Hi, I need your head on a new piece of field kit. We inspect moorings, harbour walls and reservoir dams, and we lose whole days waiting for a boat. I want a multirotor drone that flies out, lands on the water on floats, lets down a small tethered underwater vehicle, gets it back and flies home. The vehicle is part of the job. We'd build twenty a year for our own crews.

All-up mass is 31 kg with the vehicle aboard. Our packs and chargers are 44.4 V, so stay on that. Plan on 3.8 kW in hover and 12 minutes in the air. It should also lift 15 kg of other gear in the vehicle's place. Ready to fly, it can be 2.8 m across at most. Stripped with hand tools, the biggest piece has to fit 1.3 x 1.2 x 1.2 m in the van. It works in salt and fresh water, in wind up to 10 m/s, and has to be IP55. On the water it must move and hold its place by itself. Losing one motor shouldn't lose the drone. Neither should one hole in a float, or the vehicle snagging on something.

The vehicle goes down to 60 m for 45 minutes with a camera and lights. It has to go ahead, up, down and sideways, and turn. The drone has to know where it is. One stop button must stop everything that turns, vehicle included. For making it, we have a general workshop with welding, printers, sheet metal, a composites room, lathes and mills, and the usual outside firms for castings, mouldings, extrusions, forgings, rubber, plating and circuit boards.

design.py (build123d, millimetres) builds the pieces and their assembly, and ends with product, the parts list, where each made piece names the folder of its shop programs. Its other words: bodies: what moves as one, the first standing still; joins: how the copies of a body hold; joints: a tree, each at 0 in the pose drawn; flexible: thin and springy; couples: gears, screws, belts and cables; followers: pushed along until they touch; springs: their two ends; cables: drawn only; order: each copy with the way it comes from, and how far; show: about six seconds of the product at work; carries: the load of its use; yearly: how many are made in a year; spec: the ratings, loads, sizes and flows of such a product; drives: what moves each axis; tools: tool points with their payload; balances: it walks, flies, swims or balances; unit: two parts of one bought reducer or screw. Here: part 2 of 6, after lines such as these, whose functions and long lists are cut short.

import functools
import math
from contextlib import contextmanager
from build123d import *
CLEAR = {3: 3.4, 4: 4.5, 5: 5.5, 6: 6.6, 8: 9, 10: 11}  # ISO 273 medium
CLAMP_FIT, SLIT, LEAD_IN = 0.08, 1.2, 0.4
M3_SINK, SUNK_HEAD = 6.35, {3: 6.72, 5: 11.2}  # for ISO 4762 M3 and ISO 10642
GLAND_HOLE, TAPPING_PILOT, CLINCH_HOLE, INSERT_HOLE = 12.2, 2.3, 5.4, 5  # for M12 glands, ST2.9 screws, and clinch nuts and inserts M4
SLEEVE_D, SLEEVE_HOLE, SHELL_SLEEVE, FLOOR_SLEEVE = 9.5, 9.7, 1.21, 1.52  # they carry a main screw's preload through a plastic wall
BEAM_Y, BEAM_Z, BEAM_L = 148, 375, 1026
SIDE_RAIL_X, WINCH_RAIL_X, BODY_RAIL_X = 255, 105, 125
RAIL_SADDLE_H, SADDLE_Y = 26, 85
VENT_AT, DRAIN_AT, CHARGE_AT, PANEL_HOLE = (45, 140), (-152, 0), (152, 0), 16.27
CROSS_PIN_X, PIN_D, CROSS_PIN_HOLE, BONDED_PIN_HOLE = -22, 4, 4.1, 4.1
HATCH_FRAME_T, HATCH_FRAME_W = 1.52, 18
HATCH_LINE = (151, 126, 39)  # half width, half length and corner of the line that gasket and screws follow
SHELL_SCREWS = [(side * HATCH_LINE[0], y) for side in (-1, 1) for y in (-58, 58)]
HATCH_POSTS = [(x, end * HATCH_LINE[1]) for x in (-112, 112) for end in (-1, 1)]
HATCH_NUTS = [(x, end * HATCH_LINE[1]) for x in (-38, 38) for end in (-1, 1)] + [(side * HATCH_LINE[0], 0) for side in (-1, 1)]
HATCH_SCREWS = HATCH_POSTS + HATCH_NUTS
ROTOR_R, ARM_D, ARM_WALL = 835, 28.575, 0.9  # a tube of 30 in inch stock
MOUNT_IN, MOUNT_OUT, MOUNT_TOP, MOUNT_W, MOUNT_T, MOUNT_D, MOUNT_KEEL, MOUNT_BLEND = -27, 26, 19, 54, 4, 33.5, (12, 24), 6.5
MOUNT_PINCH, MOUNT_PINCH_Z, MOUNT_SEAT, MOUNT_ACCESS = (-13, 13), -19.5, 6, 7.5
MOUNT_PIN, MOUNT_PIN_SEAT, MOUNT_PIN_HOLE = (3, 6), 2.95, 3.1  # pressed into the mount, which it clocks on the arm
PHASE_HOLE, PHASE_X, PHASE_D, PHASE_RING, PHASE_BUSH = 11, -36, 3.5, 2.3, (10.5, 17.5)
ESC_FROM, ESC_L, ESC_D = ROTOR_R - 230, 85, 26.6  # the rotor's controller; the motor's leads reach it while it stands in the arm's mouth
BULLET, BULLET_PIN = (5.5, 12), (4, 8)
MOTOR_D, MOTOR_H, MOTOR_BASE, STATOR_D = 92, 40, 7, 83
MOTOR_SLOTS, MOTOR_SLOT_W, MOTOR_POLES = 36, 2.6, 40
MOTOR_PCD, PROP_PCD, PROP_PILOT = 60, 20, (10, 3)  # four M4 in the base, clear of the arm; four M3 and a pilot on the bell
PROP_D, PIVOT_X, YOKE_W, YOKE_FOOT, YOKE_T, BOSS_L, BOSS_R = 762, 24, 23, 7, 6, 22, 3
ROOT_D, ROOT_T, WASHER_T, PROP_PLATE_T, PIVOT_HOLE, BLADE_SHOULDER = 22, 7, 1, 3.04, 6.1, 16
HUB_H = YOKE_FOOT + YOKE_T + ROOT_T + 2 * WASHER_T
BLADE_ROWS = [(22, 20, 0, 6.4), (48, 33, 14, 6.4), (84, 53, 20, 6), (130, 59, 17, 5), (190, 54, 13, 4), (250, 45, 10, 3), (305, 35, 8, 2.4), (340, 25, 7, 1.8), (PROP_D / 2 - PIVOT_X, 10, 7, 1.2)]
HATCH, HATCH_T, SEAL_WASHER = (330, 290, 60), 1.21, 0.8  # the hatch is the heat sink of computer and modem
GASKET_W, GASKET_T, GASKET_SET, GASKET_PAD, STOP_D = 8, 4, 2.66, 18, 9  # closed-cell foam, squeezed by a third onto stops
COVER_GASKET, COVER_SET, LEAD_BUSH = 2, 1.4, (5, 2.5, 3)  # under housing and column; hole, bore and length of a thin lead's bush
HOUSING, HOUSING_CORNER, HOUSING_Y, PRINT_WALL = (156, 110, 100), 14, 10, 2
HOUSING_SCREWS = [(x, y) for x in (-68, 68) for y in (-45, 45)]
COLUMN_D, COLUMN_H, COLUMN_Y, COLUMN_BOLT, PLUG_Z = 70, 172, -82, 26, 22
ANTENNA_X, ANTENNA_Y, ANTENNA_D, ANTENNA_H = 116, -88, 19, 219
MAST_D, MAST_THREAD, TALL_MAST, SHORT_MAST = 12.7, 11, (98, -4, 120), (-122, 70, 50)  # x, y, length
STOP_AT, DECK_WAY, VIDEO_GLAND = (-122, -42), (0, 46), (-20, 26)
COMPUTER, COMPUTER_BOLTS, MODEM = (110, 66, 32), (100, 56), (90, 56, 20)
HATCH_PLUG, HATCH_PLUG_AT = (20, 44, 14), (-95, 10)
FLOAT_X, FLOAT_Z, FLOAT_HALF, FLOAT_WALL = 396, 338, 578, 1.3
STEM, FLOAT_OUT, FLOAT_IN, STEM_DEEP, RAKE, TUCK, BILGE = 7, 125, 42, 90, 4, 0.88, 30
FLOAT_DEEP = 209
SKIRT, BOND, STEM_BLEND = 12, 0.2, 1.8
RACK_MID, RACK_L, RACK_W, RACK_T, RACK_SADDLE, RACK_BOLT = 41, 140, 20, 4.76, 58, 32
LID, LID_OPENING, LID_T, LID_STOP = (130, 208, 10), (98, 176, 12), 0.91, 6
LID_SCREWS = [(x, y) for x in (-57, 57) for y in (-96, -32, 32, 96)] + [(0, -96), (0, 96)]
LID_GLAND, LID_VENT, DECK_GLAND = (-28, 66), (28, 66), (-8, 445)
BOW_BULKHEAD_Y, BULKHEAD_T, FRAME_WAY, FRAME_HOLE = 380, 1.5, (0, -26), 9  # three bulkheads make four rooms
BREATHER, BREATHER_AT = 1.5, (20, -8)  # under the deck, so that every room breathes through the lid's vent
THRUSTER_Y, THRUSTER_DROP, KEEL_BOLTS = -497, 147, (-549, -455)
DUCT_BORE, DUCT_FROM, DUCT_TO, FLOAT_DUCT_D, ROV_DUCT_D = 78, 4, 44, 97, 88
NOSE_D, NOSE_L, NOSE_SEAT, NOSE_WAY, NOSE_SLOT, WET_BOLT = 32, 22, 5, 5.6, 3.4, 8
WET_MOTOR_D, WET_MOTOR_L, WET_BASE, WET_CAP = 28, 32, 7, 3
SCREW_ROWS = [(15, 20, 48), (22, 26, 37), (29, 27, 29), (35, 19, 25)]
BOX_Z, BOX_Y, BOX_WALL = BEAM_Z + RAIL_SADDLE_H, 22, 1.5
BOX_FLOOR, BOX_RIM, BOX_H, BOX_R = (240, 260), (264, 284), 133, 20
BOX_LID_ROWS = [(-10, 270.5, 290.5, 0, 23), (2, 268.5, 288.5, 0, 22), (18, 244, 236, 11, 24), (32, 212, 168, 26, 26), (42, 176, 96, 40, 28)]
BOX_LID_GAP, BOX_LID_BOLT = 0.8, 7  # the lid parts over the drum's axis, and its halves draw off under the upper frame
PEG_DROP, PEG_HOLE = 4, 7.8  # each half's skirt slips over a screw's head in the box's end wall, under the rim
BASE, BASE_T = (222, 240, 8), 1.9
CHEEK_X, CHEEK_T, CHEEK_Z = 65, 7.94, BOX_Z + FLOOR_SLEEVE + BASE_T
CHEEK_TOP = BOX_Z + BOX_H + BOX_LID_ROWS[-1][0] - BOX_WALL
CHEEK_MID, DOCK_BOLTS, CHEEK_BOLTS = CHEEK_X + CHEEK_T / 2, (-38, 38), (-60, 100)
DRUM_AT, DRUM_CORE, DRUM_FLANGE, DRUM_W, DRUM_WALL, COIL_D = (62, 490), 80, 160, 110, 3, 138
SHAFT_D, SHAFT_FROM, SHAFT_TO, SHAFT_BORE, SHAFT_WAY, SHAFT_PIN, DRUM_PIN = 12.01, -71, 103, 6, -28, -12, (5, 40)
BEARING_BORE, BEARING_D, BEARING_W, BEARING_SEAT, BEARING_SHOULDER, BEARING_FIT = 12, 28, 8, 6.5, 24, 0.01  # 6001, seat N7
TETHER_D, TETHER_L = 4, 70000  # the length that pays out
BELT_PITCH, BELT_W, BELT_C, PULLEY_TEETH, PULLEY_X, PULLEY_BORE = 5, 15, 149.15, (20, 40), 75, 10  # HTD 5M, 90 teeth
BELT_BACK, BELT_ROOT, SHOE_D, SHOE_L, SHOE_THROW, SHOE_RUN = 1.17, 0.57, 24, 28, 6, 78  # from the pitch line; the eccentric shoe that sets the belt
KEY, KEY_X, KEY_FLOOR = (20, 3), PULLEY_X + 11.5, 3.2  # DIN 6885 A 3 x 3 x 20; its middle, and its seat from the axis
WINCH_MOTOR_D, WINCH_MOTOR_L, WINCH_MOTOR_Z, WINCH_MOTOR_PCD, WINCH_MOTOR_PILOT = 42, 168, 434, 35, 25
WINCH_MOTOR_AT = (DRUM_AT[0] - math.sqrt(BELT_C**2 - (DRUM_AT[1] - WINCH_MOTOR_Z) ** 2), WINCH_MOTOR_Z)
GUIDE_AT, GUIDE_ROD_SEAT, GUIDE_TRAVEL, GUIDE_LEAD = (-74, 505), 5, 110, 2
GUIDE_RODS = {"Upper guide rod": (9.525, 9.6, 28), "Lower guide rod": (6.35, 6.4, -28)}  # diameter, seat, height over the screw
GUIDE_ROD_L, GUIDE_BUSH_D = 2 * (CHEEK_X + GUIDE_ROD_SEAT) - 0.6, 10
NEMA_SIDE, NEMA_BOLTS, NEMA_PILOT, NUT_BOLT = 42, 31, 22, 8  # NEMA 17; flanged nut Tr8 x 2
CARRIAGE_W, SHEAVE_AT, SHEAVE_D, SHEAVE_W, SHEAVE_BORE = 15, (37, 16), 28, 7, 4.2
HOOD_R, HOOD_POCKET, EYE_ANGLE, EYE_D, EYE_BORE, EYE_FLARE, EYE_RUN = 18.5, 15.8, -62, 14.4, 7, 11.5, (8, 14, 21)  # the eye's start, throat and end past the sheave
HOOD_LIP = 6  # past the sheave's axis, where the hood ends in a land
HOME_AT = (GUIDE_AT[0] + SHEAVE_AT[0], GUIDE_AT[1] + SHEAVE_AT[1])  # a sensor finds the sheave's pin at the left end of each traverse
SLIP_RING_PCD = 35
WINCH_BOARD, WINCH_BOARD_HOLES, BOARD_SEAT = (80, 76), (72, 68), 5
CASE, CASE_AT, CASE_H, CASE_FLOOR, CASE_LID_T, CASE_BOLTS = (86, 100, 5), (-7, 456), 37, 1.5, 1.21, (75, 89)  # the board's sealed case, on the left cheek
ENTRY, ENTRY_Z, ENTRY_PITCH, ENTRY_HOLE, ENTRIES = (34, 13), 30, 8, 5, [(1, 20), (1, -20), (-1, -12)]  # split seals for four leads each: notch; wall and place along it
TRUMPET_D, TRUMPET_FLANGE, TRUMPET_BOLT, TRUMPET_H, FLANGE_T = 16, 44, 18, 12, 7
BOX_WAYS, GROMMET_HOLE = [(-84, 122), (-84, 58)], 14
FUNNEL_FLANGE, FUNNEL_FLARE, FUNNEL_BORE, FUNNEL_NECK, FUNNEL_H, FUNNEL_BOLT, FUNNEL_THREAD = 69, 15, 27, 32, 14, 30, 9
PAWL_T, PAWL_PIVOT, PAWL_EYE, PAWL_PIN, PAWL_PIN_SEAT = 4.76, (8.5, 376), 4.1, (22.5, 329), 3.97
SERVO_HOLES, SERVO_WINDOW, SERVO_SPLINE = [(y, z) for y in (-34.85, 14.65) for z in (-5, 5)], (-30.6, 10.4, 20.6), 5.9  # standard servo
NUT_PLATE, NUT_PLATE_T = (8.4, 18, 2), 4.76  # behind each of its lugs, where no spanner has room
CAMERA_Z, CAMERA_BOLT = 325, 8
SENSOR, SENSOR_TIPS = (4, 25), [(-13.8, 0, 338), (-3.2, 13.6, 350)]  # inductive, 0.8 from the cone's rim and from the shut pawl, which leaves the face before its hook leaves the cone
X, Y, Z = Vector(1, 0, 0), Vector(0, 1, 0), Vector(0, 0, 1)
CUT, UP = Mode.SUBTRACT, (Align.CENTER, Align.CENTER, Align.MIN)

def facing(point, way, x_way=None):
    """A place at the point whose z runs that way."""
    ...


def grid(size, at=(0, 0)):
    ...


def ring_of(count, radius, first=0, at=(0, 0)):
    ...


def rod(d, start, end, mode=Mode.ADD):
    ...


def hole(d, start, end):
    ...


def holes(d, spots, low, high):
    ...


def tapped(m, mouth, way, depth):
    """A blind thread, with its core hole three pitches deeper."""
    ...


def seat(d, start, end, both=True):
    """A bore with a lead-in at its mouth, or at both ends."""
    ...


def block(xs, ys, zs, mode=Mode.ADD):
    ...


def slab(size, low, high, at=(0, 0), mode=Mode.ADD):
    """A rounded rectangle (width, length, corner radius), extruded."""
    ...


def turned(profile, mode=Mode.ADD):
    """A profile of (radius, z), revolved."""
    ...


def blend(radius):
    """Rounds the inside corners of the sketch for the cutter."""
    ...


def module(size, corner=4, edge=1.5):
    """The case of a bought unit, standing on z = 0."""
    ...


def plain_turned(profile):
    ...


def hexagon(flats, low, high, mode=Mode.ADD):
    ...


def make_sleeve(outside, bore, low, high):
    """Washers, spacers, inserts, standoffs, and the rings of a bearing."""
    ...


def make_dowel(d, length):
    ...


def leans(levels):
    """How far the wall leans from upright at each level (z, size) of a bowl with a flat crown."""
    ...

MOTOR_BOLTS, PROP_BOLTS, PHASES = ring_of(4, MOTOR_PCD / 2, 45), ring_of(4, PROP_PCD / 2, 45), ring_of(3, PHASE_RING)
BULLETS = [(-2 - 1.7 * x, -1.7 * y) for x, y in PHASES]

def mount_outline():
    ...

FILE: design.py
def make_motor_mount():
    with BuildPart() as mount:
        extrude(mount_outline(), MOUNT_OUT - MOUNT_IN)
        seat(ARM_D + CLAMP_FIT, (MOUNT_IN, 0, 0), (MOUNT_OUT, 0, 0))
        block((MOUNT_IN, MOUNT_OUT), (-SLIT / 2, SLIT / 2), (-MOUNT_KEEL[1], 0), CUT)
        holes(CLEAR[4], MOTOR_BOLTS, MOUNT_TOP - MOUNT_T, MOUNT_TOP)
        holes(MOUNT_PIN_SEAT, [(0, 0)], 0, MOUNT_TOP)
        holes(MOUNT_ACCESS, MOTOR_BOLTS, -MOUNT_KEEL[1], MOUNT_TOP - MOUNT_T)
        for x in MOUNT_PINCH:
            hole(M3_SINK, (x, MOUNT_SEAT, MOUNT_PINCH_Z), (x, MOUNT_D, MOUNT_PINCH_Z))
            hole(CLEAR[3], (x, 0, MOUNT_PINCH_Z), (x, MOUNT_SEAT, MOUNT_PINCH_Z))
            hole(3, (x, 0, MOUNT_PINCH_Z), (x, -MOUNT_D, MOUNT_PINCH_Z))
    return mount.part


def make_phase_bush():
    with BuildPart() as bush:
        rod(1.14 * PHASE_HOLE, (0, 0, PHASE_BUSH[0]), (0, 0, PHASE_BUSH[1]))
        holes(PHASE_D, PHASES, *PHASE_BUSH)
    return bush.part


def make_motor_stator():
    """Base, bearing tube and lamination stack of an 8318 outer-rotor motor."""
    with BuildPart() as stator:
        turned([(11, 0), (MOTOR_D / 2 - 3, 0), (MOTOR_D / 2, 3), (MOTOR_D / 2, MOTOR_BASE), (13, MOTOR_BASE), (13, 18), (28, 18), (28, 12), (STATOR_D / 2, 12), (STATOR_D / 2, 30),
                (28, 30), (28, 22), (13, 22), (13, 31), (11, 31), (11, 25), (9.5, 25), (9.5, 8), (11, 8)])
        with Locations((0, 0, 21)), PolarLocations(37, MOTOR_SLOTS):
            Box(12, MOTOR_SLOT_W, 18, mode=CUT)
        holes(4, MOTOR_BOLTS, 0, MOTOR_BASE)
        holes(PHASE_HOLE - 2, [(PHASE_X, 0)], 0, MOTOR_BASE)
    return stator.part


def make_motor_winding():
    with BuildPart() as winding:
        turned([(31.5, 9), (39.5, 9), (39.5, 12), (31.5, 12)])
        turned([(31.5, 30), (39.5, 30), (39.5, 32.4), (31.5, 32.4)])
        with Locations((0, 0, 21)), PolarLocations(35.5, MOTOR_SLOTS):
            Box(7.6, MOTOR_SLOT_W - 0.2, 18)
    return winding.part


def make_motor_bell():
    r, pilot, top = MOTOR_D / 2, PROP_PILOT[0] / 2 - 0.01, MOTOR_H + PROP_PILOT[1]
    with BuildPart() as bell:
        turned([(0, 0.6), (6.5, 0.6), (6.5, 1.9), (5, 1.9), (5, 31.1), (7, 31.1), (7, 33), (r - 1.8, 33), (r - 1.8, MOTOR_BASE + 1), (r, MOTOR_BASE + 1), (r, 35), (r - 6, MOTOR_H - 1.5), (18, MOTOR_H - 1.5), (17, MOTOR_H),
                (pilot, MOTOR_H), (pilot, top - 0.5), (pilot - 0.5, top), (0, top)])
        with BuildSketch(Plane.XY.offset(MOTOR_H - 1.5)):
            with PolarLocations(30, 8):
                SlotOverall(16, 9)
        extrude(amount=-3, mode=CUT)
        holes(3, PROP_BOLTS, 33, MOTOR_H)
    return bell.part


def make_motor_magnets():
    with BuildPart() as magnets:
        turned([(STATOR_D / 2 + 0.5, 11), (MOTOR_D / 2 - 1.8, 11), (MOTOR_D / 2 - 1.8, 31), (STATOR_D / 2 + 0.5, 31)])
        with Locations((0, 0, 21)), PolarLocations(STATOR_D / 2, MOTOR_POLES):
            Box(4, 2, 20, mode=CUT)
    return magnets.part


def make_rotor_controller():
    """Potted in a round case that one screw draws against the arm's wall, which cools it."""
    with BuildPart() as case:
        rod(ESC_D, (0, 0, 0), (0, 0, ESC_L))
        block((8, ARM_D), (-ARM_D, ARM_D), (0, ESC_L), CUT)
        hole(3, (-ESC_D / 2, 0, ESC_L / 2), (7 - ESC_D / 2, 0, ESC_L / 2))
        holes(BULLET_PIN[0], BULLETS, ESC_L - BULLET_PIN[1] - 1, ESC_L)
    return case.part


def make_phase_plug():
    (d, long), (pin, deep) = BULLET, BULLET_PIN
    return plain_turned([(0, -deep), (pin / 2 - 0.6, -deep), (pin / 2, 1 - deep), (pin / 2, 0), (d / 2, 0), (d / 2, long), (0, long)])


def make_arm_lamp():
    with BuildPart() as lamp:
        r = ARM_D / 2 - ARM_WALL + 0.3  # a soft plug, which seals the tube
        turned([(0, -10), (r, -10), (r, 0), (ARM_D / 2 + 1, 0), (ARM_D / 2 + 1, 9), (10, 12), (10, 20), (0, 20)])
        fillet(lamp.edges().sort_by(Axis.Z)[-1], 7)
    return lamp.part


BOSS = (BOSS_L, YOKE_W - 1, BOSS_R)
PIVOTS = [(-PIVOT_X, 0), (PIVOT_X, 0)]


def yoke_outline():
    with BuildSketch() as outline:
        SlotCenterToCenter(2 * PIVOT_X, YOKE_W)
    return outline.sketch


def make_propeller_hub():
    with BuildPart() as hub:
        slab(BOSS, 0, HUB_H)
        extrude(Pos(0, 0, YOKE_FOOT) * yoke_outline(), YOKE_T)
        holes(CLEAR[3], PROP_BOLTS, 0, HUB_H)
        seat(PROP_PILOT[0], (0, 0, 0), (0, 0, HUB_H), both=False)
        holes(PIVOT_HOLE, PIVOTS, 0, HUB_H)
    return hub.part


def make_propeller_plate():
    with BuildPart() as plate:
        extrude(yoke_outline(), PROP_PLATE_T)
        holes(CLEAR[3], PROP_BOLTS, 0, PROP_PLATE_T)
        holes(PIVOT_HOLE, PIVOTS, 0, PROP_PLATE_T)
    return plate.part


def oval(plane, half_w, half_h, full=2):
    """A section between an ellipse (2) and a rectangle."""
    power = lambda v: math.copysign(abs(v) ** (2 / full), v)
    turns = [2 * math.pi * (k + 0.5) / 20 - math.pi / 2 for k in range(20)]
    points = [plane.from_local_coords((half_w * power(math.cos(t)), half_h * power(math.sin(t)))) for t in turns]
    return Wire([Edge.make_spline(points, periodic=True, parameters=list(range(21)))])


def foil(x, chord, angle, thick, z=0):
    """A blade's section across x."""
    return oval(Plane((x, 0, z), Y.rotate(Axis.X, angle), X), chord / 2, thick / 2)


def make_blade(hand):
    with BuildPart() as blade:
        with BuildSketch():
            Circle(ROOT_D / 2)
            Rectangle(BLADE_ROWS[0][0] + 3, ROOT_D, align=(Align.MIN, Align.CENTER))
        extrude(amount=ROOT_T / 2, both=True)
        add(Solid.make_loft([foil(x, chord, hand * angle, thick) for x, chord, angle, thick in BLADE_ROWS]))
        holes(PIVOT_HOLE, [(0, 0)], -ROOT_T, ROOT_T)
    return blade.part


# ---- Deck -----------------------------------------------------------------------------------------------------------

ANTENNAS = [(-ANTENNA_X, ANTENNA_Y), (ANTENNA_X, ANTENNA_Y)]
COLUMN_SCREWS = ring_of(3, COLUMN_BOLT, 90, (0, COLUMN_Y))
HOUSING_SPOTS = [(x, y + HOUSING_Y) for x, y in HOUSING_SCREWS]
MAST_WAYS = [(TALL_MAST[0], TALL_MAST[1] + 12), (SHORT_MAST[0], SHORT_MAST[1] - 12)]


def make_hatch():
    with BuildPart() as hatch:
        slab(HATCH, 0, HATCH_T)
        holes(CLEAR[4], HATCH_SCREWS, 0, HATCH_T)
        holes(CLEAR[4], HOUSING_SPOTS + COLUMN_SCREWS, 0, HATCH_T)
        holes(CLEAR[5], [TALL_MAST[:2], SHORT_MAST[:2]], 0, HATCH_T)
        holes(CLEAR[3], grid(COMPUTER_BOLTS), 0, HATCH_T)
        holes(LEAD_BUSH[0], MAST_WAYS, 0, HATCH_T)
        holes(10.2, ANTENNAS, 0, HATCH_T)
        holes(PANEL_HOLE, [STOP_AT], 0, HATCH_T)
        holes(GROMMET_HOLE, [(0, COLUMN_Y)], 0, HATCH_T)
        slab((70, 16, 7), 0, HATCH_T, DECK_WAY, CUT)
    return hatch.part


def along_hatch_line(wide, thick):
    x, y, r = HATCH_LINE
    for out, mode in ((wide / 2, Mode.ADD), (-wide / 2, CUT)):
        slab((2 * (x + out), 2 * (y + out), r + out), 0, thick, mode=mode)


def make_hatch_frame():
    """Bonded under the upper shell's opening; it backs the gasket."""
    with BuildPart() as frame:
        along_hatch_line(HATCH_FRAME_W, HATCH_FRAME_T)
        holes(CLEAR[4], SHELL_SCREWS + HATCH_POSTS, 0, HATCH_FRAME_T)
        holes(CLINCH_HOLE, HATCH_NUTS, 0, HATCH_FRAME_T)
    return frame.part


def make_hatch_gasket():
    """A narrow ring with a pad round each screw."""
    with BuildPart() as gasket:
        along_hatch_line(GASKET_W, GASKET_T)
        with Locations(*HATCH_SCREWS, *SHELL_SCREWS):
            Cylinder(GASKET_PAD / 2, GASKET_T, align=UP)
        holes(STOP_D + 0.2, HATCH_SCREWS + SHELL_SCREWS, 0, GASKET_T)
    return gasket.part


def make_hatch_stop():
    return make_sleeve(STOP_D, CLEAR[4], 0, GASKET_SET)


def make_lead_bush():
    way, bore, length = LEAD_BUSH
    return make_sleeve(1.06 * way, bore, -length, 0)


def make_housing_gasket():
    with BuildPart() as gasket:
        for out, mode in ((1, Mode.ADD), (-3, CUT)):
            slab((HOUSING[0] + 2 * out, HOUSING[1] + 2 * out, HOUSING_CORNER + out), 0, COVER_GASKET, mode=mode)
    return gasket.part


def make_column_gasket():
    return make_sleeve(COLUMN_D + 2, COLUMN_D - 7, 0, COVER_GASKET)


def cover_feet(spots):
    """They stand on the hatch inside the gasket, and take the inserts."""
    with Locations(*spots):
        Cylinder(STOP_D / 2, COVER_SET, align=UP)
    holes(INSERT_HOLE, spots, 0, 8)


def make_housing():
    w, l, h = HOUSING
    with BuildPart() as housing:
        for wall, mode in ((0, Mode.ADD), (PRINT_WALL, CUT)):
            with BuildPart(mode=mode) as form:
                slab((w - 2 * wall, l - 2 * wall, HOUSING_CORNER - wall), COVER_SET, h - wall)
                fillet(form.edges().group_by(Axis.Z)[-1], 12 - wall)
        with Locations(*[(*spot, COVER_SET) for spot in HOUSING_SCREWS]):
            Cylinder(6.5, 11, align=UP)
        hole(GLAND_HOLE, (0, VIDEO_GLAND[0] - HOUSING_Y, VIDEO_GLAND[1]), (w, VIDEO_GLAND[0] - HOUSING_Y, VIDEO_GLAND[1]))
        cover_feet(HOUSING_SCREWS)
    return housing.part


def make_column():
    r = COLUMN_D / 2
    with BuildPart() as column:
        turned([(r - 15, COVER_SET), (r, COVER_SET), (r, COLUMN_H), (0, COLUMN_H), (0, COLUMN_H - 4), (r - PRINT_WALL, COLUMN_H - 4), (r - PRINT_WALL, 10), (r - 15, 10)])
        rod(22, (0, 5 - r, PLUG_Z), (0, -r - 1, PLUG_Z))
        hole(12.2, (0, 0, PLUG_Z), (0, -r - 1, PLUG_Z))
        cover_feet(ring_of(3, COLUMN_BOLT, 90))
        holes(CLEAR[4], [(-14, 0), (14, 0)], COLUMN_H - 4, COLUMN_H)
    return column.part


def make_head():
    with BuildPart() as head:
        turned([(0, 0), (36, 0), (36, 14), (34, 15), (34, 20), (36, 21), (36, 36), (31, 40), (24, 70), (18, 77), (0, 77)])
        holes(4, [(-14, 0), (14, 0)], 0, 9)
    return head.part


def make_head_plug():
    """A right-angle M12 connector in its panel socket."""
    with BuildPart() as plug:
        turned([(0, -6), (6, -6), (6, 0), (10, 0), (10, 4), (8, 4), (8, 18), (0, 18)])
        rod(24, (0, -14, 17), (0, 12, 17))
        rod(13, (0, 12, 17), (0, 26, 17))
    return plug.part


def make_video_plug():
    return plain_turned([(0, -6), (6, -6), (6, 0), (8.5, 0), (8.5, 4), (7.3, 4), (7.3, 15), (5, 24), (0, 24)])


def make_hatch_socket():
    w, l, h = HATCH_PLUG
    with BuildPart() as socket:
        add(module(HATCH_PLUG))
        block((5 - w / 2, w / 2 - 5), (5 - l / 2, l / 2 - 5), (h - 7.5, h), CUT)
    return socket.part


def make_hatch_plug():
    w, l, _ = HATCH_PLUG
    with BuildPart() as plug:
        add(module(HATCH_PLUG))
        block((5 - w / 2, w / 2 - 5), (5 - l / 2, l / 2 - 5), (-7, 0))
    return plug.part


def make_antenna():
    with BuildPart() as antenna:
        turned([(0, 10), (7, 10), (7, 22), (ANTENNA_D / 2, 22), (ANTENNA_D / 2, ANTENNA_H), (0, ANTENNA_H)])
        fillet(antenna.edges().sort_by(Axis.Z)[-1], 5)
    return antenna.part


def make_antenna_base():
    return plain_turned([(0, -12), (5, -12), (5, 0), (19, 0), (19, 10), (12, 22), (7.03, 22), (7.03, 10), (0, 10)])


def make_gnss_puck(d):
    with BuildPart() as puck:
        turned([(0, -8), (2.5, -8), (2.5, 0), (10, 0), (d / 2, 5), (d / 2, 17), (0, 17)])
        fillet(puck.edges().sort_by(Axis.Z)[-1], 6)
    return puck.part


def make_stop_button():
    with BuildPart() as button:
        turned([(0, -36), (7.5, -36), (7.5, -13), (8, -13), (8, 0), (12, 0), (12, 6), (8, 6), (8, 12), (20, 14), (20, 27), (0, 27)])
        fillet(button.edges().sort_by(Axis.Z)[-1], 7)
    return button.part


# ---- Thrusters ------------------------------------------------------------------------------------------------------

WET_BOLTS = [(-WET_BOLT, 0), (WET_BOLT, 0)]


def duct_ring(outside):
    with BuildPart() as ring:
        with BuildSketch(Plane.XZ):
            with BuildLine():
                Spline((DUCT_BORE / 2, DUCT_FROM + 4), (DUCT_BORE / 4 + outside / 4, DUCT_FROM), (outside / 2, DUCT_FROM + 8), (outside / 2 - 1.5, DUCT_TO - 12), (DUCT_BORE / 2 + 2, DUCT_TO))
                Polyline((DUCT_BORE / 2 + 2, DUCT_TO), (DUCT_BORE / 2, DUCT_TO), (DUCT_BORE / 2, DUCT_FROM + 4))
            make_face()
        revolve()
    return ring.part


@functools.cache
def duct_spider():
    """The nose that carries the motor, on three struts."""
    r = NOSE_D / 2
    with BuildPart() as spider:
        with BuildSketch(Plane.XZ):
            with BuildLine():
                Spline((r, 0), (r - 3, -0.6 * NOSE_L), (5, -NOSE_L), tangents=[(0, -1), (-1, -0.7)])
                Polyline((5, -NOSE_L), (NOSE_WAY / 2, -NOSE_L), (NOSE_WAY / 2, 0), (r, 0))
            make_face()
        revolve()
        for turn in (90, 210, 330):
            with BuildSketch(Plane.XZ.rotated((0, 0, turn))):
                Polygon((r - 5, -11), (DUCT_BORE / 2 + 2, DUCT_FROM + 1.5), (DUCT_BORE / 2 + 2, DUCT_FROM + 8), (DUCT_BORE / 2 - 3, DUCT_FROM + 6), (r - 3, -1), align=None)
            extrude(amount=1.6, both=True)
        holes(CLEAR[3], WET_BOLTS, -NOSE_SEAT, 0)
        holes(6.2, WET_BOLTS, -NOSE_L, -NOSE_SEAT)
        block((-NOSE_SLOT / 2, NOSE_SLOT / 2), (-NOSE_D, 0), (-NOSE_L, 0), CUT)  # a lead is laid in from the side, with its plug on
    return spider.part


def make_wet_stator():
    with BuildPart() as stator:
        turned([(2.05, 0), (WET_MOTOR_D / 2, 0), (WET_MOTOR_D / 2, WET_BASE), (5, WET_BASE), (5, 10), (11, 10), (11, 24), (4, 24), (4, 25.4), (2.05, 25.4)])
        holes(3, WET_BOLTS, 0, 6)
    return stator.part


def make_wet_rotor():
    r = WET_MOTOR_D / 2
    with BuildPart() as rotor:
        turned([(0, 2), (2, 2), (2, 25.5), (11.5, 25.5), (11.5, WET_BASE + 1), (r, WET_BASE + 1), (r, WET_MOTOR_L), (0, WET_MOTOR_L)])
        holes(3, WET_BOLTS, WET_MOTOR_L - 6, WET_MOTOR_L)
    return rotor.part


def make_water_propeller(hand):
    r, top = WET_MOTOR_D / 2 + 0.25, WET_MOTOR_L + WET_CAP
    with BuildPart() as propeller:
        turned([(0, 12), (r + 2.2, 12), (r + 2.2, top - 2), (r, top), (0, top)])
        with PolarLocations(0, 3):
            add(Solid.make_loft([foil(x - 3 * (x == SCREW_ROWS[0][0]), chord, hand * angle, 2.4, 23) for x, chord, angle in SCREW_ROWS]))
        hole(2 * r, (0, 0, 0), (0, 0, WET_MOTOR_L))
        holes(CLEAR[3], WET_BOLTS, WET_MOTOR_L, top)
    return propeller.part


# ---- Floats ---------------------------------------------------------------------------------------------------------


def float_lines(y):
    """The inner side, the outer side and the depth at a station."""
    u = min(abs(y) / FLOAT_HALF, 1)
    return -STEM - FLOAT_IN * (1 - u**14), STEM + FLOAT_OUT * (1 - u**2.6), STEM_DEEP + (FLOAT_DEEP - STEM_DEEP) * (1 - u**4.2) ** 3


def rake(y):
    return math.tan(math.radians(RAKE)) * (y / FLOAT_HALF) ** 3


def keel(y, wall=0):
    """Height of the bottom at y, outside or inside its wall."""
    station = y + rake(y) * float_lines(y)[2]
    deep = float_lines(station)[2]
    return wall * math.hypot(1, deep - float_lines(abs(station) - 1)[2]) - deep


def float_section(y, wall=0, top=0, upright=False):
    here, near = float_lines(y), float_lines(abs(y) - 1)
    inner, outer, deep = (v + way * wall * math.hypot(1, v - w) for v, w, way in zip(here, near, (1, -1, -1)))
    tuck, lean = (here[1] - here[0]) * (1 - TUCK) / 2, 0 if upright else rake(y)
    less = [(v - w) * rake(y) * deep * upright for v, w in zip(here, near)]  # an upright section meets the bottom of a further, raked one
    corners = [(inner - tuck * top / deep, top), (inner + tuck + less[0], -deep - less[2]), (outer - tuck + less[1], -deep - less[2]), (outer + tuck * top / deep, top)]
    face = Face(Wire.make_polygon([(x, y + z * lean, z) for x, z in corners]))
    return face.fillet_2d(min(BILGE, 0.28 * (here[1] - here[0])) - 0.8 * wall, face.vertices().sort_by(Axis.Z)[:2]).outer_wire()


def float_stations(half):
    return [half * (0.3 * k / 15 + 0.7 * math.sin(k / 15 * math.pi / 2)) for k in range(-15, 16)]


@functools.cache
def float_form(wall=0, top=0):
    return Solid.make_loft([float_section(y, wall, top) for y in float_stations(FLOAT_HALF - wall)])


def make_float_hull(side):
    """Both hulls come off one tool; the left one is turned end for end, so its thruster's holes are at the other end."""
    with BuildPart() as hull:
        add(float_form())
        stems = [hull.faces().sort_by(Axis.Y)[end] for end in (0, -1)]
        fillet([edge for stem in stems for edge in stem.edges().sort_by(Axis.Z)[:-1]], STEM_BLEND)
        add(float_form(FLOAT_WALL, 0.5), mode=CUT)
        split(bisect_by=Plane.XY.offset(-BOND / 2), keep=Keep.BOTTOM)
        for y in KEEL_BOLTS:
            holes(CLEAR[4], [(0, side * y)], keel(y) - 5, keel(y) + 5)
    return hull.part


def deck_outline(z, out):
    sides = []
    for k, way in ((0, -1), (1, 1)):
        points = [Vector(float_lines(y)[k], y, z) for y in float_stations(FLOAT_HALF)]
        slopes = [math.copysign(1, p.Y) * (p.X - float_lines(abs(p.Y) - 1)[k]) for p in points]
        sides.append([p + Vector(1, -s, 0).normalized() * way * out for p, s in zip(points, slopes)])
    noses = [Edge.make_three_point_arc(sides[0][i], (0, way * (FLOAT_HALF + out + 3), z), sides[1][i]) for i, way in ((0, -1), (-1, 1))]
    return Wire([Edge.make_spline(sides[0]), noses[1], Edge.make_spline(sides[1]), noses[0]])


@functools.cache
def deck_form(wall=0, skirt=SKIRT):
    """A shallow lid whose skirt laps over the hull; without a wall, the room inside it."""
    levels = [(-skirt, BOND + wall + 0.06 * skirt), (0.1 * wall, BOND + wall)] + [(wall, BOND + 0.1 * wall)] * bool(wall)
    return Solid.make_loft([deck_outline(*level) for level in levels], ruled=True)


LID_SPOTS = [(RACK_MID + x, y) for x, y in LID_SCREWS]
LID_Z = FLOAT_WALL + GASKET_SET
RACK_SPOTS = grid((2 * RACK_BOLT, 2 * BEAM_Y), (RACK_MID, 0))
DECK_GLANDS = [(DECK_GLAND[0], way * DECK_GLAND[1]) for way in (-1, 1)]


def make_float_deck():
    with BuildPart() as deck:
        add(deck_form(FLOAT_WALL))
        add(deck_form(0, SKIRT + 1), mode=CUT)
        slab(LID_OPENING, -1, 3, (RACK_MID, 0), CUT)
        holes(LID_STOP + 0.6, LID_SPOTS, -1, 3)
        holes(CLEAR[5], RACK_SPOTS, -1, 3)
        holes(GLAND_HOLE, DECK_GLANDS, -1, 3)
    return deck.part


def bulkhead_web(y, thick):
    """As wide and as deep as the hull is at its narrower face."""
    extrude(Face(float_section(y + thick / 2, FLOAT_WALL + BOND / 2, upright=True)).moved(Pos(0, -y - thick / 2, 0)), thick / 2, both=True)
    hole(BREATHER, (BREATHER_AT[0], -thick, BREATHER_AT[1]), (BREATHER_AT[0], thick, BREATHER_AT[1]))


def make_float_frame():
    """A bulkhead with a deck beam, whose inserts take the rack's screws."""
    with BuildPart() as frame:
        bulkhead_web(BEAM_Y, BULKHEAD_T)
        slab((RACK_L, RACK_W, 4), -3, 0, (RACK_MID, 0))
        with Locations(*[(RACK_MID + way * RACK_BOLT, 0, -14) for way in (-1, 1)]):
            Cylinder(7, 14, align=UP)
        holes(6, [(RACK_MID + way * RACK_BOLT, 0) for way in (-1, 1)], -11, 0)
        hole(FRAME_HOLE, (FRAME_WAY[0], -2, FRAME_WAY[1]), (FRAME_WAY[0], 2, FRAME_WAY[1]))
    return frame.part


def make_bow_bulkhead():
    with BuildPart() as bulkhead:
        bulkhead_web(BOW_BULKHEAD_Y, BULKHEAD_T)
    return bulkhead.part


def make_lid_frame():
    """Bonded under the deck. Its blind bosses reach through deck and gasket, and the lid stops on them."""
    with BuildPart() as frame:
        slab(LID, -2.5, 0)
        slab(LID_OPENING, -2.5, 0, mode=CUT)
        with Locations(*[(*spot, -7) for spot in LID_SCREWS]):
            Cylinder(4, 7, align=UP)
            Cylinder(LID_STOP / 2, 7 + LID_Z, align=UP)
        holes(TAPPING_PILOT, LID_SCREWS, -5.5, LID_Z)
    return frame.part


def make_float_lid():
    with BuildPart() as lid:
        slab(LID, 0, LID_T)
        holes(CLEAR[3], LID_SCREWS, 0, LID_T)
        holes(GLAND_HOLE, [LID_GLAND, LID_VENT], 0, LID_T)
    return lid.part

def make_lid_gasket():
    with BuildPart() as gasket:
        slab(LID, 0, GASKET_T)
        slab(LID_OPENING, 0, GASKET_T, mode=CUT)
        holes(LID_STOP + 0.2, LID_SCREWS, 0, GASKET_T)
    return gasket.part


def make_rack_bar():
    with BuildPart() as bar:
        slab((RACK_L, RACK_W, 4), 0, RACK_T)
        holes(CLEAR[5], [(way * x, 0) for way in (-1, 1) for x in (RACK_BOLT, RACK_SADDLE)], 0, RACK_T)
        with Locations((-RACK_SADDLE, 0), (RACK_SADDLE, 0)):
            Cone(SUNK_HEAD[5] / 2, CLEAR[5] / 2, (SUNK_HEAD[5] - CLEAR[5]) / 2, align=UP, mode=CUT)
    return bar.part


def keel_strip(wall, wide, other):
    """A strip between the bottom's curve and the heights `other` at its two ends."""
    first, last = KEEL_BOLTS[0] - 7, KEEL_BOLTS[1] + 7
    with BuildSketch(Plane.YZ) as side:
        with BuildLine():
            curve = Spline([(y := first + (last - first) * k / 8, keel(y, wall)) for k in range(9)])
            Polyline(curve @ 1, (last, other[1]), (first, other[0]), curve @ 0)
        make_face()
    extrude(side.sketch, wide / 2, both=True)


KEEL_BLOCK_TOP, KEEL_SEAT, DUCT_FOOT = (-74, -90), 6, (-101, -129)  # the block's top shuts the screws' holes off from the float's inside
THRUSTER_PLACE = facing((0, THRUSTER_Y, -THRUSTER_DROP), -Y, X)


def make_keel_block():
    with BuildPart() as keel_block:
        keel_strip(FLOAT_WALL + 0.15, 11, KEEL_BLOCK_TOP)
        for y in KEEL_BOLTS:
            holes(5, [(0, y)], keel(y) - 5, keel(y) + 13)
    return keel_block.part


def make_float_duct():
    with BuildPart() as duct:
        keel_strip(-0.05, 14, DUCT_FOOT)
        with Locations(THRUSTER_PLACE):
            Cylinder(DUCT_BORE / 2 + 1, DUCT_TO, align=UP, mode=CUT)
            add(duct_ring(FLOAT_DUCT_D))
            add(duct_spider())
        for y in KEEL_BOLTS:
            holes(CLEAR[4], [(0, y)], keel(y) - KEEL_SEAT, keel(y) + 3)
            holes(8.4, [(0, y)], keel(y) - 20, keel(y) - KEEL_SEAT)
    return duct.part


# ---- Winch ----------------------------------------------------------------------------------------------------------


def rounded_wire(z, w, l, r, y=0):
    face = Face.make_rect(w, l)
    return face.fillet_2d(r, face.vertices()).outer_wire().moved(Pos(0, y, z))


@functools.cache
def box_form(wall=0, over=0):
    """The tapered tub; with a wall, the room inside it."""
    size = lambda z: [a + (b - a) * z / BOX_H - 2 * wall for a, b in zip(BOX_FLOOR, BOX_RIM)]
    with BuildPart() as form:
        add(Solid.make_loft([rounded_wire(z, *size(z), BOX_R - wall, BOX_Y) for z in (wall, BOX_H + over)], ruled=True))
        fillet(form.edges().group_by(Axis.Z)[0], 6 - wall)
    return form.part


WINCH_BOLTS = grid((2 * WINCH_RAIL_X, 2 * SADDLE_Y))
CHEEK_SCREWS = [(way * CHEEK_MID, y) for way in (-1, 1) for y in DOCK_BOLTS + CHEEK_BOLTS]
LID_BOLTS = {end: [(way * CHEEK_MID, DRUM_AT[0] + end * BOX_LID_BOLT) for way in (-1, 1)] for end in (-1, 1)}
TRUMPET_SCREWS = [(-TRUMPET_BOLT, 0), (TRUMPET_BOLT, 0)]
BOX_DRAINS = [(0, -85), (0, 125)]
BOX_LEAN = (BOX_RIM[1] - BOX_FLOOR[1]) / 2 / BOX_H
# By the box's end: where the lid's peg stands on the wall, from the rim, and its way out
PEGS = {end: (Vector(0, BOX_Y + end * (BOX_RIM[1] / 2 - BOX_LEAN * PEG_DROP), -PEG_DROP), Vector(0, end, -BOX_LEAN).normalized()) for end in (-1, 1)}


def make_winch_box():
    with BuildPart() as box:
        add(box_form())
        add(box_form(BOX_WALL, 1), mode=CUT)
        holes(CLEAR[5], BOX_DRAINS, -1, 3)
        holes(SLEEVE_HOLE, WINCH_BOLTS + CHEEK_SCREWS + TRUMPET_SCREWS, -1, 3)  # for sleeves and screws' heads
        holes(GROMMET_HOLE, BOX_WAYS, -1, 3)
        holes(TRUMPET_D + 1, [(0, 0)], -1, 3)
        for at, way in PEGS.values():
            hole(CLEAR[4], at + Z * BOX_H + way, at + Z * BOX_H - way * 3)
    return box.part


@functools.cache
def box_lid_form(wall=0):
    tilt = leans([(z, (w + l) / 4) for z, w, l, *_ in BOX_LID_ROWS])
    wires = [rounded_wire(z - wall * (math.sin(a) or 0.3), w - 2 * wall * math.cos(a), l - 2 * wall * math.cos(a), r - wall * math.cos(a), BOX_Y + y) for (z, w, l, y, r), a in zip(BOX_LID_ROWS, tilt)]
    return Solid.make_loft(wires[:2], ruled=True).fuse(Solid.make_loft(wires[1:]))


def make_winch_lid(end):
    """The front (-1) or rear (1) half; both are formed over one tool."""
    with BuildPart() as lid:
        add(box_lid_form())
        add(box_lid_form(BOX_WALL), mode=CUT)
        split(bisect_by=Plane((0, DRUM_AT[0] + end * BOX_LID_GAP / 2, 0), z_dir=Y * end))
        holes(CLEAR[4], LID_BOLTS[end], BOX_LID_ROWS[-1][0] - 5, BOX_LID_ROWS[-1][0] + 1)
        at, way = PEGS[end]
        hole(PEG_HOLE, at, at + way * 5)
    return lid.part


def make_winch_base():
    with BuildPart() as base:
        slab(BASE, 0, BASE_T, (0, BOX_Y))
        holes(CLEAR[5], WINCH_BOLTS, 0, BASE_T)
        holes(CLEAR[4], CHEEK_SCREWS, 0, BASE_T)
        holes(GROMMET_HOLE + 6, BOX_WAYS, 0, BASE_T)
        holes(TRUMPET_D + 0.3, [(0, 0)], 0, BASE_T)
        holes(CLEAR[3], TRUMPET_SCREWS, 0, BASE_T)
        slab((104, 96, 14), 0, BASE_T, (0, 82), CUT)
        slab((104, 56, 14), 0, BASE_T, (0, -61), CUT)
        for side in (-1, 1):
            slab((22, 92, 8), 0, BASE_T, (side * 91, -14), CUT)
    return base.part


def pitch_radius(teeth):
    return teeth * BELT_PITCH / (2 * math.pi)


PULLEY_R = [pitch_radius(teeth) for teeth in PULLEY_TEETH]
BELT_SLOPE = math.asin((PULLEY_R[0] - PULLEY_R[1]) / BELT_C)
BELT_OUT = (Vector(DRUM_AT) - Vector(WINCH_MOTOR_AT)).normalized().rotate(Axis.Z, math.degrees(BELT_SLOPE) - 90)  # square to the lower run
SHOE_SCREW = tuple(Vector(WINCH_MOTOR_AT) + BELT_OUT * (PULLEY_R[0] + BELT_BACK + SHOE_D / 2 - SHOE_THROW) + BELT_OUT.rotate(Axis.Z, 90) * SHOE_RUN)[:2]
GUIDE_ROD_SEATS = [(seat_d, (GUIDE_AT[0], GUIDE_AT[1] + up)) for _, seat_d, up in GUIDE_RODS.values()]
WINCH_MOTOR_SCREWS = ring_of(4, WINCH_MOTOR_PCD / 2, 45, WINCH_MOTOR_AT)
STEPPER_SCREWS = grid((NEMA_BOLTS, NEMA_BOLTS), GUIDE_AT)
SLIP_RING_SCREWS = ring_of(3, SLIP_RING_PCD / 2 + 2, 90, DRUM_AT)
WINCH_BOARD_SCREWS = grid(WINCH_BOARD_HOLES, CASE_AT)
CHEEK_BACKS = {1: [(32, 487), (-42, 487), (-52, 528)], -1: [(38, 496), (-26, 496), (-30, 525)]}  # the left one carries the board's case and the home sensor
CHEEK_OUTLINES = {side: [(-103, CHEEK_Z + 6), (-97, CHEEK_Z), (110, CHEEK_Z), (110, CHEEK_Z + 20), (87, 496), (75, 520), (75, CHEEK_TOP), (49, CHEEK_TOP), (49, 513), *back, (-66, 543), (-82, 543), (-97, 528), (-103, 450)]
                  for side, back in CHEEK_BACKS.items()}
STEPPER_SINK, CHEEK_THREAD = 3.3, 10
DRUM_WINDOW, TONGUE_WINDOW = [(37, 420), (101, 420), (87, 467), (37, 467)], [(55, 516), (69, 516), (69, 556), (55, 556)]
CHEEK_WINDOWS = {1: [[(-46, 420), (-10, 420), (-10, 446), (29, 446), (29, 478), (-46, 478)], DRUM_WINDOW, TONGUE_WINDOW],
                 -1: [[(-37, 420), (23, 420), (23, 486), (-37, 486)], DRUM_WINDOW, TONGUE_WINDOW]}


def cheek_outline(side):
    with BuildSketch() as outline:
        Polygon(*CHEEK_OUTLINES[side], align=None)
        blend(8)
        for corners in CHEEK_WINDOWS[side]:
            with BuildSketch(mode=CUT) as window:
                Polygon(*corners, align=None)
                fillet(window.vertices(), 6)
        if side < 0:  # the winch motor passes through
            with Locations(WINCH_MOTOR_AT):
                Circle(WINCH_MOTOR_D / 2 + 0.5, mode=CUT)
    return outline.sketch


def make_winch_cheek(side):
    """A side plate, lying in its own xy as it stands in the product's yz; its inner face is z = 0 and its outer one z = side x thickness."""
    outer = side * CHEEK_T
    low, high = sorted((0, outer))
    with BuildPart() as cheek:
        extrude(cheek_outline(side), CHEEK_T, Z * side)
        holes(BEARING_SHOULDER, [DRUM_AT], low, high)
        seat(BEARING_D - BEARING_FIT, (*DRUM_AT, 0), (*DRUM_AT, side * BEARING_SEAT), both=False)
        for seat_d, at in GUIDE_ROD_SEATS:
            hole(seat_d, (*at, 0), (*at, side * GUIDE_ROD_SEAT))
        if side > 0:
            holes(WINCH_MOTOR_PILOT + 0.2, [WINCH_MOTOR_AT], low, high)
            holes(CLEAR[3], WINCH_MOTOR_SCREWS, low, high)
            holes(GUIDE_BUSH_D, [GUIDE_AT], low, high)
            holes(5, [SHOE_SCREW], low, high)
        else:
            holes(NEMA_PILOT + 0.5, [GUIDE_AT], low, high)
            holes(CLEAR[3], STEPPER_SCREWS, low, high)
            for spot in STEPPER_SCREWS:
                hole(M3_SINK, (*spot, 0), (*spot, -STEPPER_SINK))
            holes(3, SLIP_RING_SCREWS + WINCH_BOARD_SCREWS, low, high)
            holes(SENSOR[0] + 0.2, [HOME_AT], low, high)
        for y in DOCK_BOLTS + CHEEK_BOLTS:
            tapped(4, (y, CHEEK_Z, outer / 2), Y, CHEEK_THREAD)
        for end in (-1, 1):
            tapped(4, (DRUM_AT[0] + end * BOX_LID_BOLT, CHEEK_TOP, outer / 2), -Y, CHEEK_THREAD)
    return cheek.part


DRUM_END = CHEEK_X + BEARING_SEAT - BEARING_W


def make_drum():
    core, flange, half = DRUM_CORE / 2, DRUM_FLANGE / 2, DRUM_W / 2
    with BuildPart() as drum:
        end = [(core - DRUM_WALL, half + DRUM_WALL + 1), (flange, half + DRUM_WALL - 0.5), (flange, half + 0.8), (flange - 4, half), (core, half)]
        turned([*end, *((r, -z) for r, z in end[::-1])])
        hub = [(SHAFT_D / 2 + 0.1, DRUM_END - 0.1), (8.3, DRUM_END - 0.1), (8.3, half + 5), (11, half + 3)]
        turned([*hub, *((r, -z) for r, z in hub[::-1])])
        with PolarLocations((core + 9) / 2, 6):
            Box(core - 11, 2.4, DRUM_W)
        rod(14, (1 - core, 0, SHAFT_PIN), (core - 1, 0, SHAFT_PIN))
        rod(12, (8, 0, SHAFT_WAY), (core - 1, 0, SHAFT_WAY))
        hole(SHAFT_D + 0.2, (0, 0, -half), (0, 0, half))
        hole(DRUM_PIN[0] + 0.2, (-core, 0, SHAFT_PIN), (core, 0, SHAFT_PIN))
        hole(SHAFT_BORE, (0, 0, SHAFT_WAY), (core, 0, SHAFT_WAY))
    return drum.part


def make_tether_coil():
    """74 m of tether in eight layers of 27 turns; 4 m of it stay on the drum. Its inner end is only plugged in: run right out, it pulls free, and a fouled tether is shed."""
    r, turns = COIL_D / 2, int(DRUM_W // TETHER_D)
    half = turns * TETHER_D / 2
    with BuildPart() as coil:
        with BuildSketch(Plane.XZ):
            with BuildLine():
                for k in range(turns):
                    ThreePointArc((r - 1, k * TETHER_D - half), (r, (k + 0.5) * TETHER_D - half), (r - 1, (k + 1) * TETHER_D - half))
                Polyline((r - 1, half), (DRUM_CORE / 2, half), (DRUM_CORE / 2, -half), (r - 1, -half))
            make_face()
        revolve()
    return coil.part


SHAFT_END, KEY_TOP = PULLEY_BORE - 0.02, KEY_FLOOR + KEY[1]
SHAFT_OUTSIDE = [(SHAFT_END / 2 - 0.5, SHAFT_TO), (SHAFT_END / 2, SHAFT_TO - 0.5), (SHAFT_END / 2, PULLEY_X), (SHAFT_D / 2 - 0.4, PULLEY_X), (SHAFT_D / 2, PULLEY_X - 1), (SHAFT_D / 2, SHAFT_FROM + 0.5), (SHAFT_D / 2 - 0.5, SHAFT_FROM)]


def keyway(z):
    """In a shaft along z, open toward +x."""
    with BuildSketch(Plane.YZ.offset(KEY_FLOOR)) as outline:
        with Locations((0, z)):
            SlotOverall(*KEY, rotation=90)
    extrude(outline.sketch, KEY[1], mode=CUT)


def make_key():
    with BuildPart() as key:
        with BuildSketch():
            SlotOverall(*KEY)
        extrude(amount=KEY[1])
    return key.part


def make_drum_shaft():
    r = SHAFT_D / 2
    with BuildPart() as shaft:
        turned([(0, SHAFT_TO), *SHAFT_OUTSIDE, (0, SHAFT_FROM)])
        hole(SHAFT_BORE, (0, 0, SHAFT_FROM), (0, 0, SHAFT_WAY + 3))
        hole(LEAD_BUSH[0], (0, 0, SHAFT_WAY), (r, 0, SHAFT_WAY))
        hole(DRUM_PIN[0], (-r, 0, SHAFT_PIN), (r, 0, SHAFT_PIN))
        keyway(KEY_X)
    return shaft.part


PULLEY_HUB, PULLEY_TEETH_Z, LIMITER_D, LIMITER_BUSH = PULLEY_BORE + 13, (9.5, 26.5), 42, 22


def toothed_ring(teeth):
    """HTD 5M, for a belt of 15."""
    r, (low, high) = pitch_radius(teeth) - BELT_ROOT, PULLEY_TEETH_Z
    with BuildSketch() as groove:
        Polygon((0.3, 1.85), (-2.16, 1.52), (-2.16, -1.52), (0.3, -1.85), align=None)
        fillet(groove.vertices().sort_by(Axis.X)[:2], 1.4)
    with BuildPart() as ring:
        with BuildSketch(Plane.XY.offset(low)):
            Circle(r)
            with PolarLocations(r, teeth):
                add(groove.sketch, mode=CUT)
        extrude(amount=high - low)
    return ring.part


def keyed_bore(length):
    """With its keyway and the set screw's hole along x."""
    hole(PULLEY_BORE, (0, 0, 0), (0, 0, length))
    block((0, KEY_TOP + 0.2), (-KEY[1] / 2 - 0.01, KEY[1] / 2 + 0.01), (0, length), CUT)
    hole(4, (0, 0, 4), (PULLEY_HUB, 0, 4))


def make_motor_pulley():
    (low, high), flange = PULLEY_TEETH_Z, PULLEY_R[0] + 2
    with BuildPart() as pulley:
        add(toothed_ring(PULLEY_TEETH[0]))
        with Locations((0, 0, low - 1.5), (0, 0, high)):
            Cylinder(flange, 1.5, align=UP)
        Cylinder(PULLEY_HUB / 2, low, align=UP)
        keyed_bore(high + 1.5)
    return pulley.part


def make_drum_pulley():
    """It has no flanges, so that the belt comes off in the box."""
    with BuildPart() as pulley:
        add(toothed_ring(PULLEY_TEETH[1]))
        holes(LIMITER_BUSH + 0.1, [(0, 0)], *PULLEY_TEETH_Z)
    return pulley.part


def make_torque_limiter():
    """A keyed hub, whose nut and disc spring pinch the drum's pulley between two friction faces."""
    (low, high), r, bush = PULLEY_TEETH_Z, LIMITER_D / 2, LIMITER_BUSH / 2
    with BuildPart() as limiter:
        turned([(0, 0), (PULLEY_HUB / 2, 0), (PULLEY_HUB / 2, low - 2.5), (r, low - 2.5), (r, low), (bush, low), (bush, high), (r, high), (r, high + 2.5), (bush + 2, high + 4), (0, high + 4)])
        hexagon(27, high + 4, high + 9)
        keyed_bore(high + 9)
    return limiter.part


def make_set_screw():
    with BuildPart() as screw:
        turned([(0, -5), (1.25, -5), (2, -4.25), (2, 0), (0, 0)])
        hexagon(2, -2, 0, CUT)
    return screw.part


def make_belt():
    """Round the motor's pulley at the origin and the drum's at x = BELT_C; its teeth are left off"""
    small, large = PULLEY_R
    with BuildPart() as belt:
        for out, mode in ((BELT_BACK, Mode.ADD), (-BELT_ROOT, CUT)):
            a, b = (Vector(x + (r + out) * math.sin(BELT_SLOPE), (r + out) * math.cos(BELT_SLOPE)) for x, r in ((0, small), (BELT_C, large)))
            with BuildSketch():
                with BuildLine():
                    Line(a, b)
                    ThreePointArc(b, (BELT_C + large + out, 0), (b.X, -b.Y))
                    Line((b.X, -b.Y), (a.X, -a.Y))
                    ThreePointArc((a.X, -a.Y), (-small - out, 0), a)
                make_face()
            extrude(amount=BELT_W / 2, both=True, mode=mode)
    return belt.part


def make_belt_shoe():
    """Turned about its screw, it presses up to 12 into the belt's back."""
    with BuildPart() as shoe:
        Cylinder(SHOE_D / 2, SHOE_L, align=UP)
        holes(CLEAR[5], [(-SHOE_THROW, 0)], 0, SHOE_L)
    return shoe.part


def make_winch_motor():
    """Gearbox, motor and brake behind the flange at z = 0."""
    r, pilot = WINCH_MOTOR_D / 2, WINCH_MOTOR_PILOT / 2
    with BuildPart() as motor:
        turned([(0, -WINCH_MOTOR_L), (r - 3, -WINCH_MOTOR_L), (r - 3, -150), (r, -150), (r, -121), (r - 1, -121), (r - 1, -47), (r, -47), (r, 0), (pilot, 0), (pilot, 2), (5.05, 2), (5.05, -12), (0, -12)])
        holes(3, ring_of(4, WINCH_MOTOR_PCD / 2, 45), -8, 0)
    return motor.part


def make_winch_motor_shaft():
    with BuildPart() as shaft:
        rod(10, (0, 0, -11.9), (0, 0, 34))
        keyway(KEY_X - CHEEK_X)
    return shaft.part


def make_stepper():
    with BuildPart() as stepper:
        with BuildSketch() as outline:
            Rectangle(NEMA_SIDE, NEMA_SIDE)
            chamfer(outline.vertices(), 4)
        extrude(amount=-34)
        rod(NEMA_PILOT, (0, 0, 0), (0, 0, 2))
        hole(8.1, (0, 0, -10), (0, 0, 2))
        holes(3, grid((NEMA_BOLTS, NEMA_BOLTS)), -4.5, 0)
    return stepper.part


def make_guide_screw():
    return make_dowel(8, 158)


def make_guide_nut():
    with BuildPart() as nut:
        turned([(4.05, -3.5), (11, -3.5), (11, 0), (5.1, 0), (5.1, 10), (4.05, 10)])
        holes(3, [(-NUT_BOLT, 0), (NUT_BOLT, 0)], -3.5, 0)
    return nut.part


def make_guide_bush():
    return plain_turned([(4.03, -1), (7.5, -1), (7.5, 0), (5, 0), (5, 6.5), (4.03, 6.5)])


def make_guide_rod(name):
    return make_dowel(GUIDE_RODS[name][0], GUIDE_ROD_L)


TETHER_WRAP, EYE_WAY = SHEAVE_D / 2 - 3 + TETHER_D / 2, X.rotate(Axis.Z, EYE_ANGLE)
EYE = [Vector(SHEAVE_AT) + EYE_WAY.rotate(Axis.Z, -90) * TETHER_WRAP + EYE_WAY * run for run in (0, *EYE_RUN)]


def make_carriage():
    """Along z on the guide screw, between the two rods. The hood keeps the tether on the sheave, and the eye takes its sideways pull toward the trumpet."""
    half, stop, fork = CARRIAGE_W / 2, CHEEK_X - GUIDE_TRAVEL / 2, SHEAVE_W / 2 + 0.4  # the rods' eyes meet the cheeks at the ends of the travel
    (x, y), heights = SHEAVE_AT, [up for *_, up in GUIDE_RODS.values()]
    with BuildPart() as carriage:
        with BuildSketch():
            Circle(13)
            Rectangle(10, heights[0] - heights[1])
            Polygon((0, -12), (x, y - HOOD_R + 1), (x, y + HOOD_R - 1), (0, heights[0] + 5), align=None)
            with Locations(SHEAVE_AT):
                Circle(HOOD_R)
        extrude(amount=half, both=True)
        rod(EYE_D, EYE[1], EYE[3])
        for d, _, up in GUIDE_RODS.values():
            rod(d + 6, (0, up, -stop), (0, up, stop))
            holes(d + 0.4, [(0, up)], -stop, stop)
        holes(2 * HOOD_POCKET, [SHEAVE_AT], -fork, fork)
        block((x, x + 2 * HOOD_R), (y - HOOD_POCKET, y + 2 * HOOD_R), (-fork, fork), CUT)
        block((x + HOOD_LIP, x + 2 * HOOD_R), (y - HOOD_R, y), (-fork, fork), CUT)
        hole(EYE_BORE, EYE[0], EYE[2])
        with Locations(facing(EYE[2], EYE_WAY)):
            Cone(EYE_BORE / 2, EYE_FLARE / 2, EYE_RUN[2] - EYE_RUN[1], align=UP, mode=CUT)
        holes(10.5, [(0, 0)], -half, half)
        holes(22.6, [(0, 0)], -half, 3.5 - half)
        holes(CLEAR[3], [(0, -NUT_BOLT), (0, NUT_BOLT)], -half, half)
        holes(BONDED_PIN_HOLE, [SHEAVE_AT], -half, half)
    return carriage.part


SHEAVE_PROFILE = [(SHEAVE_D / 2, SHEAVE_W / 2), (SHEAVE_D / 2, 2.5), (SHEAVE_D / 2 - 3, 2.5), (SHEAVE_D / 2 - 3, -2.5), (SHEAVE_D / 2, -2.5), (SHEAVE_D / 2, -SHEAVE_W / 2)]


def make_sheave():
    return plain_turned([(SHEAVE_BORE / 2, SHEAVE_W / 2), *SHEAVE_PROFILE, (SHEAVE_BORE / 2, -SHEAVE_W / 2)])


def make_slip_ring():
    with BuildPart() as ring:
        turned([(3.1, 0), (24, 0), (24, 2.5), (11, 2.5), (11, 28), (0, 28), (0, 12), (3.1, 12)])
        holes(CLEAR[3], ring_of(3, SLIP_RING_PCD / 2 + 2, 90), 0, 2.5)
    return ring.part


def make_slip_ring_rotor():
    return make_sleeve(SHAFT_BORE - 0.1, 4.2, -12, 11.9)


CASE_SCREWS = grid(CASE_BOLTS)
ENTRY_PLACES = [facing((wall * (CASE[0] - PRINT_WALL) / 2, along, ENTRY_Z), X * wall, Y * wall) for wall, along in ENTRIES]  # z points out, and y to the lid


def make_board_case():
    """The board's screws also hold it to the cheek. The lid stops on the corners' bosses."""
    (w, l, r), (long, deep) = CASE, ENTRY
    with BuildPart() as case:
        slab(CASE, 0, CASE_H)
        slab((w - 2 * PRINT_WALL, l - 2 * PRINT_WALL, r - PRINT_WALL), CASE_FLOOR, CASE_H, mode=CUT)
        with Locations(*grid(WINCH_BOARD_HOLES)):
            Cylinder(3.75, BOARD_SEAT, align=UP)
        with Locations(*CASE_SCREWS):
            Cylinder(4.5, CASE_H, align=UP)
            Cylinder(2.5, CASE_H + COVER_SET, align=UP)
        holes(CLEAR[3], grid(WINCH_BOARD_HOLES), 0, BOARD_SEAT)
        holes(TAPPING_PILOT, CASE_SCREWS, CASE_H - 9, CASE_H + COVER_SET)
        for wall, along in ENTRIES:
            block((wall * (w / 2 - 5), wall * w), (along - long / 2, along + long / 2), (CASE_H - deep, CASE_H), CUT)
    return case.part


def make_case_lid():
    with BuildPart() as lid:
        slab(CASE, 0, CASE_LID_T)
        holes(CLEAR[3], CASE_SCREWS, 0, CASE_LID_T)
    return lid.part


def make_case_gasket():
    w, l, r = CASE
    with BuildPart() as gasket:
        slab(CASE, 0, COVER_GASKET)
        slab((w - 8, l - 22, r), 0, COVER_GASKET, mode=CUT)
        holes(5.2, CASE_SCREWS, 0, COVER_GASKET)
    return gasket.part


def make_entry_seal():
    """Slit to each hole, so that a lead goes in with its plug on. The holes' lips grip leads of 2.5 to 5, and are drawn at one size"""
    (long, deep), top, half = ENTRY, CASE_H - ENTRY_Z, PRINT_WALL / 2
    with BuildPart() as seal:
        block((-long / 2 - 2, long / 2 + 2), (top - deep - 2, top), (-half - 1.5, half + 1.5))
        with BuildPart(mode=CUT):
            block((-long, long), (-2 * deep, top), (-half, half))
            block((-long / 2 - 0.4, long / 2 + 0.4), (top - deep - 0.4, top), (-half, half), CUT)
        with GridLocations(ENTRY_PITCH, 0, 4, 1):
            Cylinder(ENTRY_HOLE / 2, 10, mode=CUT)
    return seal.part


# Turned pieces: (radius, z) of the outside, from the top down
TRUMPET_OUTSIDE = [(15.5, TRUMPET_H), (15.5, FLANGE_T), (TRUMPET_FLANGE / 2, FLANGE_T), (TRUMPET_FLANGE / 2, 0), (TRUMPET_D / 2, 0), (TRUMPET_D / 2, -4.5)]
TRUMPET_BORE, TRUMPET_FLARE = 9, 10


def make_trumpet():
    with BuildPart() as trumpet:
        turned([*TRUMPET_OUTSIDE, (TRUMPET_BORE / 2, TRUMPET_OUTSIDE[-1][1]), (TRUMPET_BORE / 2, TRUMPET_H)])
        fillet(trumpet.edges().filter_by(GeomType.CIRCLE).group_by(Axis.Z)[-1].sort_by(SortBy.RADIUS)[0], TRUMPET_FLARE)
        holes(3, TRUMPET_SCREWS, 0, FLANGE_T)
    return trumpet.part


# ---- Dock -----------------------------------------------------------------------------------------------------------

FUNNEL_SCREWS = ring_of(4, FUNNEL_BOLT, 45)
SERVO_SCREWS = [(y, PAWL_PIN[1] + z) for y, z in SERVO_HOLES]
CAMERA_SCREWS = [(way * CAMERA_BOLT, CAMERA_Z) for way in (-1, 1)]
DOCK_WAY, PIN_WAYS, PIN_WAY_D = (0, 360), [(way * PAWL_PIVOT[0], PAWL_PIVOT[1]) for way in (-1, 1)], PIN_D + 2
NUT_PLATE_HOLES = [(0, z) for _, z in SERVO_HOLES[:2]]


def make_nut_plate():
    with BuildPart() as plate:
        slab(NUT_PLATE, 0, NUT_PLATE_T)
        holes(4, NUT_PLATE_HOLES, 0, NUT_PLATE_T)
    return plate.part
